**Product: glass table lantern and terrarium case**

**Who and why**
- Sold to home and gift shops. Buyers want one clear case that shows a candle in winter and a small plant in summer.
- It should recall an old conservatory: flat clear glass, thin metal lines, a rounded roof.

**Volume and maker**
- 2,000 a year.
- We are a small decorative metalware firm. We have sheet, wire, tube, casting, machining, joining and finishing in-house or close by, and suppliers of cut, bent and toughened glass.

**Size and look**
- At most 400 mm tall.
- Stands on a 250 mm deep shelf whichever way it is turned, including anything that sticks out.
- At most 1.8 kg empty.
- The body looks about equally wide from every side, within 10%.
- Metal at any joint between panes is at most 10 mm wide, seen square on.

**What goes in**
- A 38 mm tealight, a 75 mm pillar candle up to 150 mm tall, or a planted dish.
- Contents up to 130 mm wide and 190 mm tall pass through the door upright.
- Contents weigh up to 1 kg. Plants come in their own dish, so the case need not hold water.

**Door**
- Opens at least 180 degrees, stays where it is left and cannot be lifted off.
- Stays shut against a 5 N pull at its free edge.
- Is released with one hand, with less than 5 N.

**Use and environment**
- Indoors, on a table or shelf; damp air from plants.
- One candle burns for four hours with the door shut, without going out or harming the case.
- Moved by hand when unlit, held from below.

## Design

**How wide, and how many sides**

The shelf and the mass limit pull against the door. I start with the plan shape. A regular hexagon is 13% narrower across its flats than across its corners, so it misses the 10% rule. An octagon varies by less than 8%. I take eight walls, 80 mm wide.

Could they be wider? If I allow 10 mm for a latch, the shelf would let the corners stand 120 mm from the axis. The glass and metal would then come to about 1.9 kg. At 107 mm I stay inside the limit.

One 80 mm wall cannot pass a 130 mm dish, and even at 120 mm radius a wall is only 92 mm. So the door is two neighbouring walls, joined at 135 degrees and swinging as one leaf, with no post between them. That leaves 147 mm clear between the jambs and over 214 mm in height.

**A round roof from flat glass**

Eight plain triangles would be the simplest roof, but they make a spire. I use three rows of flat kites instead. The walls end in gables, 218 mm high at the shoulder and 254 mm at the tip. The lowest row drops between the gables, and the next two rows close the dome. Each facet must be flat, so once I choose the heights of the rows, the radii follow. The diamond above the doorway has no wall beside it and hangs from the two middle facets.

Hot gas must leave near the top. Drilled panes would give small holes for much work. I leave every second top facet unglazed, which opens over 7,000 mm². The other four have to stay, since they carry the cap that closes the dome. Air enters round the door, through gaps of about 0.6 mm at the jambs and 1 mm above and below.

**Edging the glass**

The panes come to about 223,000 mm². At 2.5 mm thick and 2.5 g/cm³ that is 1.39 kg. Glass of 3 mm would weigh 1.67 kg and break the limit once the metal is added, so I take 2.5 mm float.

A frame of 6 x 6 x 1 mm brass angle, about 5.2 m of it, adds 0.49 kg and totals 1.88 kg: too heavy. Copper foil with a solder bead is light, but the hinge would then pull on foil stuck to glass. I choose a thin U-channel round every pane, rolled from 0.3 mm C260 brass and soldered to its neighbours. At 9.6 m and 2.7 mm² it weighs 0.22 kg.

The channel is 3.4 mm wide with a 3.3 mm face, and covers 3 mm of the glass. At a wall corner two such faces, with the groove between them, look about 8.3 mm wide; at the hinge, 8.9 mm. A 5 mm face would give about 12 mm there and miss the target.

The slot is 2.8 mm at its root, for the thickest stock glass. The legs toe in, spring over the edge and grip it, with no putty or glue. The web lies tight on the glass, so the pane keeps its thin rim square. Panes are therefore cut +0/-0.3 mm, never over size.

At 2,000 lanterns we use 19 km of channel a year, which justifies one set of rolls and one section for every pane. The legs are notched at each corner so that the web folds and the legs close as mitres. Each rim is two like lengths, slid on from opposite sides. The floor's rim is four, placed so that the door sill is one unbroken length.

**The hinge in the groove**

Folding the first door pane flat on the next wall takes 180 + 45 = 225 degrees. I put the axis outside the groove between stile and jamb, equally far from both rounded edges. A 3 mm tube there clears either rim by 0.18 mm at every angle; solder fills that gap on the rim that owns the tube.

There are two hinges, each with two 25 mm knuckles sawn from tube and reamed to 2.1 mm for a 2 mm wire pin. The leaf weighs about 2.6 N and its centre is 77 mm from the axis. The door's two knuckles are 135 mm apart between centres, so each hinge takes 2.6 x 77 / 135 = 1.5 N sideways. The lower door knuckle stands on its fixed one. The upper door knuckle lies under its fixed one with 0.4 mm between, so the leaf cannot be lifted off.

**A latch that holds 5 N and opens below 5 N**

A magnet or spring catch opens by the same pull that it must resist, so it cannot do both. A turning hook has only friction to keep it shut while the case is carried. A drop bolt falls into its socket by its weight, is pressed home over the last 4 mm, and is released by a different motion.

The bolt is 2 mm square brass, laser-cut from sheet. It hangs in a square tube on the door and drops 15 mm into another on the jamb, 47 mm below. A 5 N pull bends it by 5 x 47 / 1.33 = 176 MPa, so the sheet must be at least half hard. Its tail lifts it and then serves as the door pull. Left flat, the tail would widen the metal line at the corner to about 12 mm, so it is bent 45 degrees and points straight out. The bend's inner radius is 2 mm, the sheet's own thickness, which half-hard brass takes.

**Cap, finish and assembly**

The cap is turned from C360 bar, with a hollow cone that sits on the four top points. It is not a handle, least of all with a candle burning. A half ball would invite fingers, so the outside is a low cone on the dome's own slope, with an edge only 1 mm high, at some cost to the rounded crown. All brass is darkened chemically and lacquered after soldering, since an oven could soften the joints.

1. Fold and crimp the rims on their panes, and solder the mitres.
2. Build six walls and the dome on a form, and sweat on the cap.
3. Lift the shell off and solder it to the floor.
4. Rivet the hinges, join the door panes, and add hinges, guide and bolt. Spread the bolt's head once it is in its guide.
5. Shim the leaf in the doorway and solder the fixed knuckles.
6. Slide the keeper onto the bolt and solder it to the jamb.
7. Wash, darken and lacquer.

**Check against the brief**

- Height: met, 351 mm.
- Shelf: met, 223 mm over the bolt's tail at the worst angle.
- Mass: not settled; 1.6 kg before solder with nominal glass. Glass at its upper limit of 2.7 mm makes it about 1.7 kg and leaves under 0.1 kg for solder, so the soldered weight is to be tested, and thick sheets refused if it passes 1.8 kg.
- Even width: met, 7% for the octagon and 9% with the keeper, without the bolt's tail.
- Metal lines: met along the edgings, 8.9 mm at the hinge; met at the bolt's tail, which reaches 3.4 mm from the middle of the corner, where the edging reaches 4.2 mm; missed at the cap, 19 mm across, where four panes meet. The cap has no cheap cure, since the four rim points under it are solid metal over nearly the same width: will the buyer take it as the crown of the roof?
- Door opening: met, 147 x 214 mm.
- Contents: met. With 10 N on a tealight's 38 mm foot, the floor sees 3 x 10 / (2π x 2.5²) x (1.23 ln(98/19) + 1) = 2.3 MPa. I allow annealed glass 8 MPa.
- Swing: met, 225 degrees, and it cannot be lifted off. On a level table the upright axis lets it rest anywhere, but not on a sloping one: at a friction of 0.2 the hinges resist with about 1.3 N mm, against 2.6 x 77 = 200 N mm times the slope, so 0.6% sets the leaf moving. They need more drag, such as a spring washer in the upper hinge's gap.
- Staying shut at 5 N: to be tested. The bolt holds, at 176 MPa where half-hard brass yields near 360, but I estimate that a bare jamb rim would yield at about 4 N. It relies on the pane inside it, whose share has to be worked out first; if that is too little, a longer keeper must spread the pull.
- Release force: to be tested; I estimate 2 to 3 N.
- Four-hour burn: to be tested, with the temperature of the top seams.
- Damp air, and carrying from below: to be tested.

Weak spots that stay open: the rim ends meet without a lap, so the load on their solder has to be worked out. The folds are not stress-relieved, and damp air could find them; the channel needs a brass of at most 15% zinc, which resists such cracking. A leaf pushed at its free edge against its open stop bears on the next wall with about twice the push; how much the wall and hinges can take must be known before release.

Another that I do not accept untested: someone may still try to lift the lantern by its cap. It is not for release before fingers are found to slip off the low cone, and the buyer has answered on the cap's width.

design.py (build123d, millimetres) builds the pieces and their assembly, and ends with product, the parts list, where each made piece names the folder of its shop programs. Its other words: bodies: what moves as one, the first standing still; joins: how the copies of a body hold; joints: a tree, each at 0 in the pose drawn; after: joints that move first; holds_by: the pair that keeps a setting, or hand, or load; stops: copies that meet at the end of a range; order: each copy with the way it comes from, and how far; show: about six seconds of the product at work; set: formed after fitting; carries: the load of its use; yearly: how many are made in a year; spec: the ratings, loads, sizes and flows of such a product.

FILE: design.py
"""Octagonal lantern: glass panes in soldered brass channel, a two-pane door and a drop bolt."""
from math import asin, atan2, cos, degrees, hypot, radians, sin, sqrt, tan

from build123d import *


# The form that the rims are soldered on: eight gabled walls under three rows of flat kites
WALLS = 8
SIDE = 80
SHOULDER_Z = 218
GABLE_Z = 254
LOWER_TOP_Z = 288
MIDDLE_TOP_Z = 309
SEAM = 0.1  # solder gap between two rims
FLOOR_LEDGE = 1.5  # how far the floor reaches past the form, under the walls

# Glass, and the rolled U-channel that is folded tight on its edge, so that the pane keeps its rim square
GLASS = 2.5  # stock float glass, 0.2 more or less
ARRIS = 0.3  # ground off the edges, which lead into the slot and clear its bends
GLASS_CORNER = 1
SLOT = 2.8  # at the root, for the thickest glass; the legs toe in, spring over the edge and grip it
STRIP = 0.3
BEND_R = 0.3
FACE = 3.3
RELIEF = 0.1  # the legs stop this short of each fold, and solder fills the mitre

# Door and hinges
DOOR_GAP = 1
JAMB_GAP = 0.6  # narrow, so that the hinge stands proud of door and wall
DOOR_SWING = 225.2  # the door's first pane lies back on the next wall, and bears at its far edge
TUBE = 3
KNUCKLE_WALL = 0.5
KNUCKLE_BORE = 2.1  # reamed
TUBE_GAP = 0.18  # set with a shim: solder fills it on a tube's own rim, the other rim runs clear
KNUCKLE = 25
LOWER_HINGE_Z = 31
UPPER_HINGE_Z = 191
END_PLAY = 0.4
PIN_D = 2
PIN_HEAD_D = 2.8
PIN_HEAD = 0.6

# Bolt: it hangs in a guide on the door, and its tip drops into a keeper on the jamb
GUIDE = 23
GUIDE_Z = 142
KEEPER = 19
KEEPER_Z = 76
KEEPER_OFFSET = 1  # further from the door than the guide, so that the door's edge passes freely
LATCH_WALL = 0.3
BOLT = 2  # square, in square tubes, so that the tail cannot swing into the doorway
BOLT_LIFT = 41  # the tail's root meets the guide
BOLT_HEAD = 1  # spread over the guide's top
TAIL = 10
TAIL_WIDTH = 2.5
TAIL_Z = 4.5  # above the keeper
TAIL_DROOP = 20
TAIL_R = 2
TAIL_FLAT = 2.5  # from here it is bent, to point straight out from the corner
TAIL_BEND = 45
TAIL_BEND_R = 2
TIP = 15
TIP_WIDTH = 1
TIP_ROOT = 3  # the bowed tip is a spring: down to here it bears on one wall of the keeper
TIP_CREST = 12  # and here on the other
TIP_PRELOAD = 0.2  # it is cut with so much more bow than the keeper leaves it
POINT = 0.3
POINT_OFFSET = 0.2
POINT_BEVEL = 20  # on both faces of the sheet; it runs out below the crest

# Cap: a low cone, whose hollow underside laps over the points of the top rims
CAP_D = 19
CAP_SKIRT = 1  # too low to grip
CAP_TIP_R = 2
CAP_LAND = 0.3
CAP_CONE = 107  # the dome's own angle
CAP_HOLE = 5  # drilled for the boring bar
CAP_HOLE_DEPTH = 6.7  # to the drill's point
DRILL_POINT = 118
CAP_Z = 343.6

PITCH = 360 / WALLS
HALF = radians(PITCH / 2)
CORNER_R = SIDE / 2 / sin(HALF)
WALL_R = CORNER_R * cos(HALF)
CHANNEL = SLOT + 2 * STRIP
EDGE_R = BEND_R + STRIP
WEB = CHANNEL - 2 * EDGE_R
NECK = WEB - STRIP  # what the notches leave of the web at a fold
LEG = FACE - EDGE_R
TOE_IN = degrees(asin((SLOT - GLASS) / 2 / LEG))
MARGIN = EDGE_R + SEAM / 2
PIN = 2 * (KNUCKLE + END_PLAY)
LATCH_BORE = TUBE - 2 * LATCH_WALL
BOLT_Z = KEEPER_Z + KEEPER
BOLT_TOP = GUIDE_Z + GUIDE - BOLT_Z
CAP_HOLLOW = (CAP_D / 2 - CAP_LAND - CAP_HOLE / 2) / tan(radians(CAP_CONE / 2))
UP = Vector(0, 0, 1)


def inset(outline, by):
    """The corners of an outline whose sides have all moved inward."""
    points = [Vector(p) for p in outline]
    moved = []
    for before, at, after in zip(points[-1:] + points, points, points[1:] + points[:1]):
        u, v = (at - before).normalized(), (after - at).normalized()
        moved.append(at + UP.cross(u + v) * by / (1 + u.dot(v)))
    return moved


def sides(outline, lengths=2):
    """Each side of the first of a rim's like lengths: start, direction, length, and the turns at its two ends."""
    points = inset(outline, MARGIN)
    runs = [b - a for a, b in zip(points, points[1:] + points[:1])]
    return [(at, run.normalized(), run.length, before.get_angle(run), run.get_angle(after))
            for at, before, run, after in zip(points[:len(points) // lengths], runs[-1:] + runs, runs, runs[1:] + runs[:1])]


def mitre(turn, reach=LEG):
    """How far a leg stops short of a fold, at its free edge."""
    return RELIEF + reach * tan(radians(turn / 2))


def gabled(width, shoulder):
    tip = shoulder + (GABLE_Z - SHOULDER_Z) * width / SIDE
    return [(0, 0), (width / 2, 0), (width / 2, shoulder), (0, tip), (-width / 2, shoulder), (-width / 2, 0)]


def kite(foot, flank, top_z=None):
    """A flat facet from its foot past its flanks, each (radius, z), up to top_z or to the axis."""
    run, rise = foot[0] - flank[0] * cos(HALF), flank[1] - foot[1]
    stretch = (top_z - foot[1]) / rise if top_z else foot[0] / run
    waist, half_width = hypot(run, rise), flank[0] * sin(HALF)
    outline = [(0, 0), (half_width, waist), (0, waist * stretch), (-half_width, waist)]
    seat = Pos(0, -foot[0], foot[1]) * Rot(degrees(atan2(rise, run)), 0, 0) * Pos(0, 0, WEB / 2)
    return outline, seat, (foot[0] - run * stretch, foot[1] + rise * stretch)


# Outlines run anticlockwise from the middle of their foot; the floor's from the left jamb, so that the sill is one length
FLOOR_R = (WALL_R + FLOOR_LEDGE) / cos(HALF)
FLOOR = [(FLOOR_R * sin(2 * HALF * i), -FLOOR_R * cos(2 * HALF * i)) for i in range(-1, WALLS - 1)]
WALL = gabled(SIDE, SHOULDER_Z - CHANNEL)
DOOR = gabled(SIDE - JAMB_GAP, SHOULDER_Z - CHANNEL - 2 * DOOR_GAP)
LOWER, LOWER_SEAT, LOWER_TOP = kite((CORNER_R, SHOULDER_Z), (WALL_R, GABLE_Z), LOWER_TOP_Z)
MIDDLE, MIDDLE_SEAT, MIDDLE_TOP = kite((WALL_R, GABLE_Z), LOWER_TOP, MIDDLE_TOP_Z)
TOP, TOP_SEAT, _ = kite(LOWER_TOP, MIDDLE_TOP)
WALL_SEAT = Pos(0, -WALL_R - WEB / 2, CHANNEL) * Rot(90, 0, 0)

# At most half of a rolled length can be folded on the pane, so a rim is two like lengths and the floor's four
HALVES = [Rot(0, 0, 0), Rot(0, 180, 0)]
QUARTERS = [Rot(0, 0, 2 * PITCH * i) for i in range(WALLS // 2)]


def channel(length, turn_in, turn_out):
    """One straight side of a rim along x, its legs toward +y and mitred."""
    with BuildPart() as side:
        with BuildSketch(Plane.YZ):
            with BuildLine():
                web = Line((-EDGE_R, 0), (-EDGE_R, WEB / 2))
                bend = JernArc(web @ 1, web % 1, EDGE_R, -90 - TOE_IN)
                PolarLine(bend @ 1, LEG, direction=bend % 1)
                offset(amount=STRIP, side=Side.RIGHT)
            make_face()
            mirror(about=Plane.XZ)
        extrude(amount=length)
        with BuildSketch(Plane.XY.offset(NECK / 2), Plane.XY.offset(-CHANNEL / 2)):
            for end, way, turn in ((0, 1, turn_in), (length, -1, turn_out)):
                notch = [(0, -EDGE_R), (RELIEF, -EDGE_R), (RELIEF, 0), (mitre(turn, FACE), FACE), (0, FACE)]
                Polygon(*[(end + way * x, y) for x, y in notch[::way]], align=None)
        extrude(amount=(CHANNEL - NECK) / 2, mode=Mode.SUBTRACT)
    return side.part


def rim(runs):
    """One length of channel, its web folded from each side to the next."""
    straights = [Plane(at, x_dir=way, z_dir=UP) * channel(*sizes) for at, way, *sizes in runs]
    with BuildPart() as part:
        add(straights)
        for at, way, length, _, turn in runs[:-1]:
            corner = at + way * length
            with BuildSketch(Plane(corner, x_dir=way.cross(UP), z_dir=way)):
                with Locations((BEND_R + STRIP / 2, 0)):
                    Rectangle(STRIP, NECK)
            revolve(axis=Axis(corner, UP), revolution_arc=turn)
    return part.part


def make_floor_rim():
    return rim(sides(FLOOR, len(QUARTERS)))


def make_wall_rim():
    return rim(sides(WALL))


def make_door_rim():
    return rim(sides(DOOR))


def make_lower_rim():
    return rim(sides(LOWER))


def make_middle_rim():
    return rim(sides(MIDDLE))


def make_top_rim():
    return rim(sides(TOP))


def make_glass(outline):
    with BuildPart() as glass:
        with BuildSketch():
            Polygon(*inset(outline, SEAM / 2 + STRIP + GLASS_CORNER), align=None)
            offset(amount=GLASS_CORNER)
        extrude(amount=GLASS / 2, both=True)
        chamfer(glass.faces().filter_by(Plane.XY).edges(), ARRIS)
    return glass.part


def make_cap():
    r, hole_r, slope = CAP_D / 2, CAP_HOLE / 2, radians(CAP_CONE / 2)
    tip_z = CAP_SKIRT + r / tan(slope) - CAP_TIP_R / sin(slope)  # the centre of the rounded tip
    with BuildPart() as cap:
        with BuildSketch(Plane.XZ):
            with BuildLine():
                tip = CenterArc((0, tip_z), CAP_TIP_R, CAP_CONE / 2, 90 - CAP_CONE / 2)
                Polyline((0, tip_z + CAP_TIP_R), (0, CAP_HOLE_DEPTH), (hole_r, CAP_HOLE_DEPTH - hole_r / tan(radians(DRILL_POINT / 2))),
                         (hole_r, CAP_HOLLOW), (r - CAP_LAND, 0), (r, 0), (r, CAP_SKIRT), tip @ 0)
            make_face()
        revolve(axis=Axis.Z)
    return cap.part


def make_knuckle():
    with BuildPart() as knuckle:
        with BuildSketch():
            Circle(TUBE / 2)
            Circle(KNUCKLE_BORE / 2, mode=Mode.SUBTRACT)
        extrude(amount=KNUCKLE)
    return knuckle.part


def make_hinge_pin():
    """Headed at one end; the other is peened tight in the jamb's knuckle."""
    with BuildPart() as pin:
        with BuildSketch():
            Circle(PIN_D / 2)
        extrude(amount=PIN)
        with BuildSketch(Plane.XY.offset(PIN), Plane.XY.offset(-PIN_HEAD)):
            Circle(PIN_HEAD_D / 2)
        extrude(amount=PIN_HEAD)
    return pin.part


def latch_tube(length):
    with BuildPart() as tube:
        with BuildSketch():
            RectangleRounded(TUBE, TUBE, LATCH_WALL)
            Rectangle(LATCH_BORE, LATCH_BORE, mode=Mode.SUBTRACT)
        extrude(amount=length)
    return tube.part


def make_bolt_guide():
    return latch_tube(GUIDE)


def make_keeper():
    return latch_tube(KEEPER)


def bolt_outline(head_width, preload):
    """Shank, tail, bowed and pointed tip, and head, with y = 0 at the keeper's mouth."""
    play, shoulder = (LATCH_BORE - TIP_WIDTH) / 2, TAIL_Z - TAIL_WIDTH
    bow = [(play, shoulder, TIP_WIDTH), (play, -TIP_ROOT, TIP_WIDTH), (-play - preload, -TIP_CREST, TIP_WIDTH), (-POINT_OFFSET, -TIP, POINT)]
    with BuildSketch() as outline:
        with Locations((0, shoulder)):
            Rectangle(BOLT, BOLT_TOP - shoulder, align=(Align.CENTER, Align.MIN))
        with Locations(Pos(0, TAIL_Z) * Rot(0, 0, TAIL_DROOP)):
            Rectangle(TAIL, TAIL_WIDTH, align=(Align.MAX, Align.CENTER))
        fillet(outline.vertices().filter_by_position(Axis.X, -2 * TAIL, -TAIL / 2), TAIL_WIDTH / 3)
        fillet(outline.vertices().sort_by_distance((-BOLT / 2, TAIL_Z + TAIL_WIDTH / 2))[0], TAIL_R)
        Polygon(*[(x - KEEPER_OFFSET + way * width / 2, y) for way in (-1, 1) for x, y, width in bow[::-way]], align=None)
        with Locations((0, BOLT_TOP)):
            Rectangle(head_width, BOLT_HEAD * TUBE / head_width, align=(Align.CENTER, Align.MIN))
    return outline.sketch


def bent_tail():
    """The tail from its bend on, with the bend's axis along z and its start toward -x."""
    radius = TAIL_BEND_R + BOLT / 2
    with BuildPart() as tail:
        with BuildSketch(Plane.YZ):
            with Locations((radius, 0)):
                Rectangle(BOLT, TAIL_WIDTH)
        revolve(axis=Axis.Z, revolution_arc=TAIL_BEND)
        with BuildSketch(Plane(Rot(0, 0, TAIL_BEND) * Pos(0, radius, 0) * Rot(90, 0, 0))) as end:
            Rectangle(TAIL - TAIL_FLAT - radius * radians(TAIL_BEND), TAIL_WIDTH, align=(Align.MAX, Align.CENTER))
            fillet(end.vertices().sort_by(Axis.X)[:2], TAIL_WIDTH / 3)
        extrude(amount=BOLT / 2, both=True)
    return tail.part


def make_bolt(head_width=TUBE, preload=0):
    tail = Pos(0, 0, TAIL_Z) * Rot(0, -TAIL_DROOP, 0) * Pos(-TAIL_FLAT, -TAIL_BEND_R - BOLT / 2, 0) * bent_tail()
    with BuildPart() as bolt:
        with BuildSketch(Plane.XZ):
            add(bolt_outline(head_width, preload))
            with Locations(Pos(0, TAIL_Z) * Rot(0, 0, TAIL_DROOP) * Pos(-TAIL_FLAT, 0)):  # the flat tail gives way to the bent one
                Rectangle(TAIL, TUBE, align=(Align.MAX, Align.CENTER), mode=Mode.SUBTRACT)
        extrude(amount=BOLT / 2, both=True)
        add(tail)
        with BuildSketch(Plane.YZ.shift_origin((0, POINT_OFFSET, -TIP))):
            with Locations((POINT / 2, 0)):
                Polygon((0, 0), (BOLT, 0), (BOLT, BOLT / tan(radians(POINT_BEVEL))), align=None)
            mirror(about=Plane.YZ)
        extrude(amount=TUBE, both=True, mode=Mode.SUBTRACT)
    return bolt.part


# The centres of the rounded outer edges of the door's right stile and of its jamb; the left ones mirror them
STILE = (Rot(0, 0, PITCH / 2) * Pos(SIDE / 2 - JAMB_GAP - MARGIN, -WALL_R - WEB)).position
JAMB = (Rot(0, 0, 3 * PITCH / 2) * Pos(MARGIN - SIDE / 2, -WALL_R - WEB)).position
GROOVE, REACH = JAMB - STILE, TUBE / 2 + TUBE_GAP + EDGE_R
HINGE_X, HINGE_Y, _ = (STILE + JAMB) / 2 + GROOVE.normalized().cross(UP) * sqrt(REACH**2 - GROOVE.length**2 / 4)
LATCH_X, LATCH_Y = -STILE.X - REACH, JAMB.Y - EDGE_R - SEAM - TUBE / 2

# Each kind of pane: its outline, its places, and those of its rim's lengths. Every second top facet stays open as a vent.
PANES = {
    "Floor": (FLOOR, [Pos(0, 0, CHANNEL / 2)], QUARTERS),
    "Wall": (WALL, [Rot(0, 0, PITCH * (i + 0.5)) * WALL_SEAT for i in range(1, WALLS - 1)], HALVES),
    "Door": (DOOR, [Rot(0, 0, s * PITCH / 2) * Pos(-s * JAMB_GAP / 2, 0, DOOR_GAP) * WALL_SEAT for s in (1, -1)], HALVES),
    "Lower": (LOWER, [Rot(0, 0, PITCH * i) * LOWER_SEAT for i in range(1, WALLS + 1)], HALVES),
    "Middle": (MIDDLE, [Rot(0, 0, PITCH * (i - 0.5)) * MIDDLE_SEAT for i in range(1, WALLS + 1)], HALVES),
    "Top": (TOP, [Rot(0, 0, PITCH * i) * TOP_SEAT for i in range(1, WALLS, 2)], HALVES),
}


def rims(pane, piece):
    _, places, lengths = PANES[pane]
    return [place * length * piece for place in places for length in lengths]


def glasses(pane):
    outline, places, _ = PANES[pane]
    glass = make_glass(outline)
    return [place * glass for place in places]


if __name__ == "__main__":
    hinge, latch = Pos(HINGE_X, HINGE_Y), Pos(LATCH_X, LATCH_Y)
    knuckle, pin = make_knuckle(), make_hinge_pin()
    assembly = Compound(children=[
        *rims("Floor", make_floor_rim()),  # Floor rim
        *glasses("Floor"),  # Floor glass
        *rims("Wall", make_wall_rim()),  # Wall rim
        *glasses("Wall"),  # Wall glass
        *rims("Door", make_door_rim()),  # Door rim
        *glasses("Door"),  # Door glass
        *rims("Lower", make_lower_rim()),  # Lower rim
        *glasses("Lower"),  # Lower glass
        *rims("Middle", make_middle_rim()),  # Middle rim
        *glasses("Middle"),  # Middle glass
        *rims("Top", make_top_rim()),  # Top rim
        *glasses("Top"),  # Top glass
        Pos(0, 0, CAP_Z) * make_cap(),  # Cap-1
        hinge * Pos(0, 0, LOWER_HINGE_Z - KNUCKLE) * knuckle,  # Knuckle-1
        hinge * Pos(0, 0, LOWER_HINGE_Z) * knuckle,  # Knuckle-2
        hinge * Pos(0, 0, UPPER_HINGE_Z - KNUCKLE) * knuckle,  # Knuckle-3
        hinge * Pos(0, 0, UPPER_HINGE_Z + END_PLAY) * knuckle,  # Knuckle-4
        hinge * Pos(0, 0, LOWER_HINGE_Z - KNUCKLE) * pin,  # Hinge pin-1
        hinge * Pos(0, 0, UPPER_HINGE_Z + END_PLAY + KNUCKLE) * Rot(180, 0, 0) * pin,  # Hinge pin-2
        latch * Pos(0, 0, GUIDE_Z) * make_bolt_guide(),  # Bolt guide-1
        latch * Pos(-KEEPER_OFFSET, 0, KEEPER_Z) * make_keeper(),  # Keeper-1
        latch * Pos(0, 0, BOLT_Z) * make_bolt(),  # Bolt-1
    ])


def right(pane, n):
    """The right-hand length of pane n's rim, seen from outside."""
    return f"{pane} rim-{2 * n - 1}"


def left(pane, n):
    return f"{pane} rim-{2 * n}"


def edging(pane, n):
    """Each length round pane n, with its place."""
    _, places, lengths = PANES[pane]
    return {f"{pane} rim-{(n - 1) * len(lengths) + k}": places[n - 1] * length for k, length in enumerate(lengths, 1)}


def numbers(pane):
    return range(1, len(PANES[pane][1]) + 1)


def glaze(pane):
    """Steps for each pane of a kind: a length is sprung on sideways, folded round the corners and crimped."""
    way = Pos(0, -1) if pane == "Floor" else Pos(1, 0)
    return [{"group": f"{pane} pane {n}", "steps": [
        {"put": [f"{pane} glass-{n}"]},
        *[{"put": [name], "from": (place * way).position - place.position, "travel": SIDE} for name, place in edging(pane, n).items()]]}
        for n in numbers(pane)]


def fit(pane, *panes):
    """Steps that lay glazed panes on from outside."""
    return [{"put": [f"@{pane} pane {n}"], "from": Plane(PANES[pane][1][n - 1]).z_dir, "travel": 30} for n in panes]


ROW, FLOOR_RIMS = numbers("Lower"), list(edging("Floor", 1))
HINGE_STILE, BOLT_STILE, HINGE_JAMB, BOLT_JAMB = right("Door", 1), left("Door", 2), left("Wall", 1), right("Wall", WALLS - 2)
SEAMS = [  # all soft-soldered with an iron; the beads of solder are left out
    *[(right(p, n), left(p, n)) for p in PANES if p != "Floor" for n in numbers(p)],  # across legs and web, at both ends
    *zip(FLOOR_RIMS, FLOOR_RIMS[1:] + FLOOR_RIMS[:1]),
    *[(half("Wall", n), FLOOR_RIMS[(n + 1) // 2]) for n in numbers("Wall") for half in (right, left)],
    *[(right("Wall", n), left("Wall", n + 1)) for n in numbers("Wall")[:-1]],
    *[(right("Lower", n), left("Wall", n)) for n in numbers("Wall")],
    *[(right("Wall", n), left("Lower", n + 1)) for n in numbers("Wall")],
    *[(right("Lower", ROW[n - 2]), left("Middle", n)) for n in ROW],
    *[(right("Middle", n), left("Lower", n)) for n in ROW],
    *[(right("Middle", 2 * n - 1), left("Top", n)) for n in numbers("Top")],
    *[(right("Top", n), left("Middle", 2 * n)) for n in numbers("Top")],
    *[("Cap-1", half("Top", n)) for n in numbers("Top") for half in (right, left)],  # tinned inside and sweated on
    (right("Door", 2), left("Door", 1)), ("Knuckle-2", HINGE_STILE), ("Knuckle-3", HINGE_STILE),
    ("Knuckle-1", HINGE_JAMB), ("Knuckle-4", HINGE_JAMB), ("Bolt guide-1", BOLT_STILE), ("Keeper-1", BOLT_JAMB),
]
BRASS = {"material": "brass C260", "finish": "#6b4531 brass"}  # an antique brown patina under clear lacquer

product = {
    "name": "Octagonal glass lantern",
    "yearly": 2000,
    "pieces": {
        **{f"{p} rim": {"folder": f"{p.lower()}_rim", "set": True, **BRASS} for p in PANES},
        # A small pane only has its rim's ends trimmed and widens the seams, so no pane may be over size
        **{f"{p} glass": {"bought": f"float glass {GLASS} mm, cut to the {p.lower()} template +0/-0.3, edges arrised",
                          "material": "glass", "finish": "clear"} for p in PANES},
        **{p: {"folder": p.lower().replace(" ", "_"), **BRASS} for p in ("Knuckle", "Bolt guide", "Keeper")},
        "Cap": {"folder": "cap", **BRASS, "material": "brass C360"},
        "Hinge pin": {"folder": "hinge_pin", "set": True, **BRASS},
        "Bolt": {"folder": "bolt", "set": True, **BRASS},
    },
    "bodies": {
        "case": ["Floor rim-1"],
        "door": [*edging("Door", 1), *edging("Door", 2), "Door glass-1", "Door glass-2", "Knuckle-2", "Knuckle-3", "Bolt guide-1"],
        "bolt": ["Bolt-1"],
    },
    "joins": [
        *[[a, b, "solder"] for a, b in SEAMS],
        *[[name, f"{p} glass-{n}", "crimp"] for p in PANES for n in numbers(p) for name in edging(p, n)],
        ["Hinge pin-1", "Knuckle-1", "stake"], ["Hinge pin-2", "Knuckle-4", "stake"],
    ],
    "joints": [
        {"name": "door", "type": "hinge", "on": "case", "moves": "door", "at": [HINGE_X, HINGE_Y, LOWER_HINGE_Z], "axis": [0, 0, 1],
         "range": [0, DOOR_SWING], "after": {"bolt": BOLT_LIFT}, "holds_by": "hand"},
        {"name": "bolt", "type": "slide", "on": "door", "moves": "bolt", "at": [LATCH_X, LATCH_Y, GUIDE_Z], "axis": [0, 0, 1],
         "range": [0, BOLT_LIFT], "holds_by": "hand"},
    ],
    "stops": [
        {"joint": "door", "at": 0, "between": ["Bolt guide-1", BOLT_JAMB]},
        {"joint": "door", "at": DOOR_SWING, "between": [left("Door", 1), right("Wall", 1)]},
        {"joint": "bolt", "at": 0, "between": ["Bolt-1", "Bolt guide-1"]},
        {"joint": "bolt", "at": BOLT_LIFT, "between": ["Bolt-1", "Bolt guide-1"]},
    ],
    "order": [
        *[step for pane in PANES for step in glaze(pane)],
        {"group": "shell", "steps": [  # built on the form, and lifted off it while it is still open below
            *fit("Wall", *numbers("Wall")), *fit("Lower", *ROW[:-1]), *fit("Middle", *ROW), *fit("Lower", WALLS), *fit("Top", *numbers("Top")),
            {"put": ["Cap-1"], "from": [0, 0, 1], "travel": 20}]},
        {"put": ["@Floor pane 1"]},
        {"put": ["@shell"], "from": [0, 0, 1], "travel": 20},
        # Each hinge is riveted on the bench, then oiled and given a paper washer, which keep solder out of it
        *[{"group": f"hinge {n}", "steps": [
            {"put": [f"Knuckle-{fixed}"]}, {"put": [f"Knuckle-{turning}"], "from": [0, 0, way], "travel": 10},
            {"put": [f"Hinge pin-{n}"], "from": [0, 0, way], "travel": PIN + 5}]} for n, fixed, turning, way in ((1, 1, 2, 1), (2, 4, 3, -1))],
        {"group": "leaf", "steps": [
            {"put": ["@Door pane 1"]}, *fit("Door", 2),
            *[{"put": [f"@hinge {n}"], "from": [1, -1, 0], "travel": 10} for n in (1, 2)],  # in line, in one V-block
            {"put": ["Bolt guide-1"], "from": [-1, 0, 0], "travel": 10},
            {"put": ["Bolt-1"], "path": [[0, 0, -GUIDE - 5], [-10, 0, 0]]}]},
        {"put": ["@leaf"], "from": [0, -1, 0], "travel": 50},  # shimmed in the doorway until its hinges are soldered to the jamb
        {"put": ["Keeper-1"], "path": [[0, 0, -KEEPER], [-10, -10, 0]]},  # slid onto the bolt, and shimmed parallel to the door's edge
    ],

    "show": [
        {"move": {"bolt": BOLT_LIFT}, "seconds": 0.8},
        {"move": {"door": 130}, "seconds": 2.2},
        {"move": {"door": 0}, "seconds": 2.2},
        {"move": {"bolt": 0}, "seconds": 0.8},
    ],
    "carries": [{"on": ["Floor glass-1"], "newtons": 10}],
    "spec": {"size": [214, 214, 351], "grams": 1600},
}
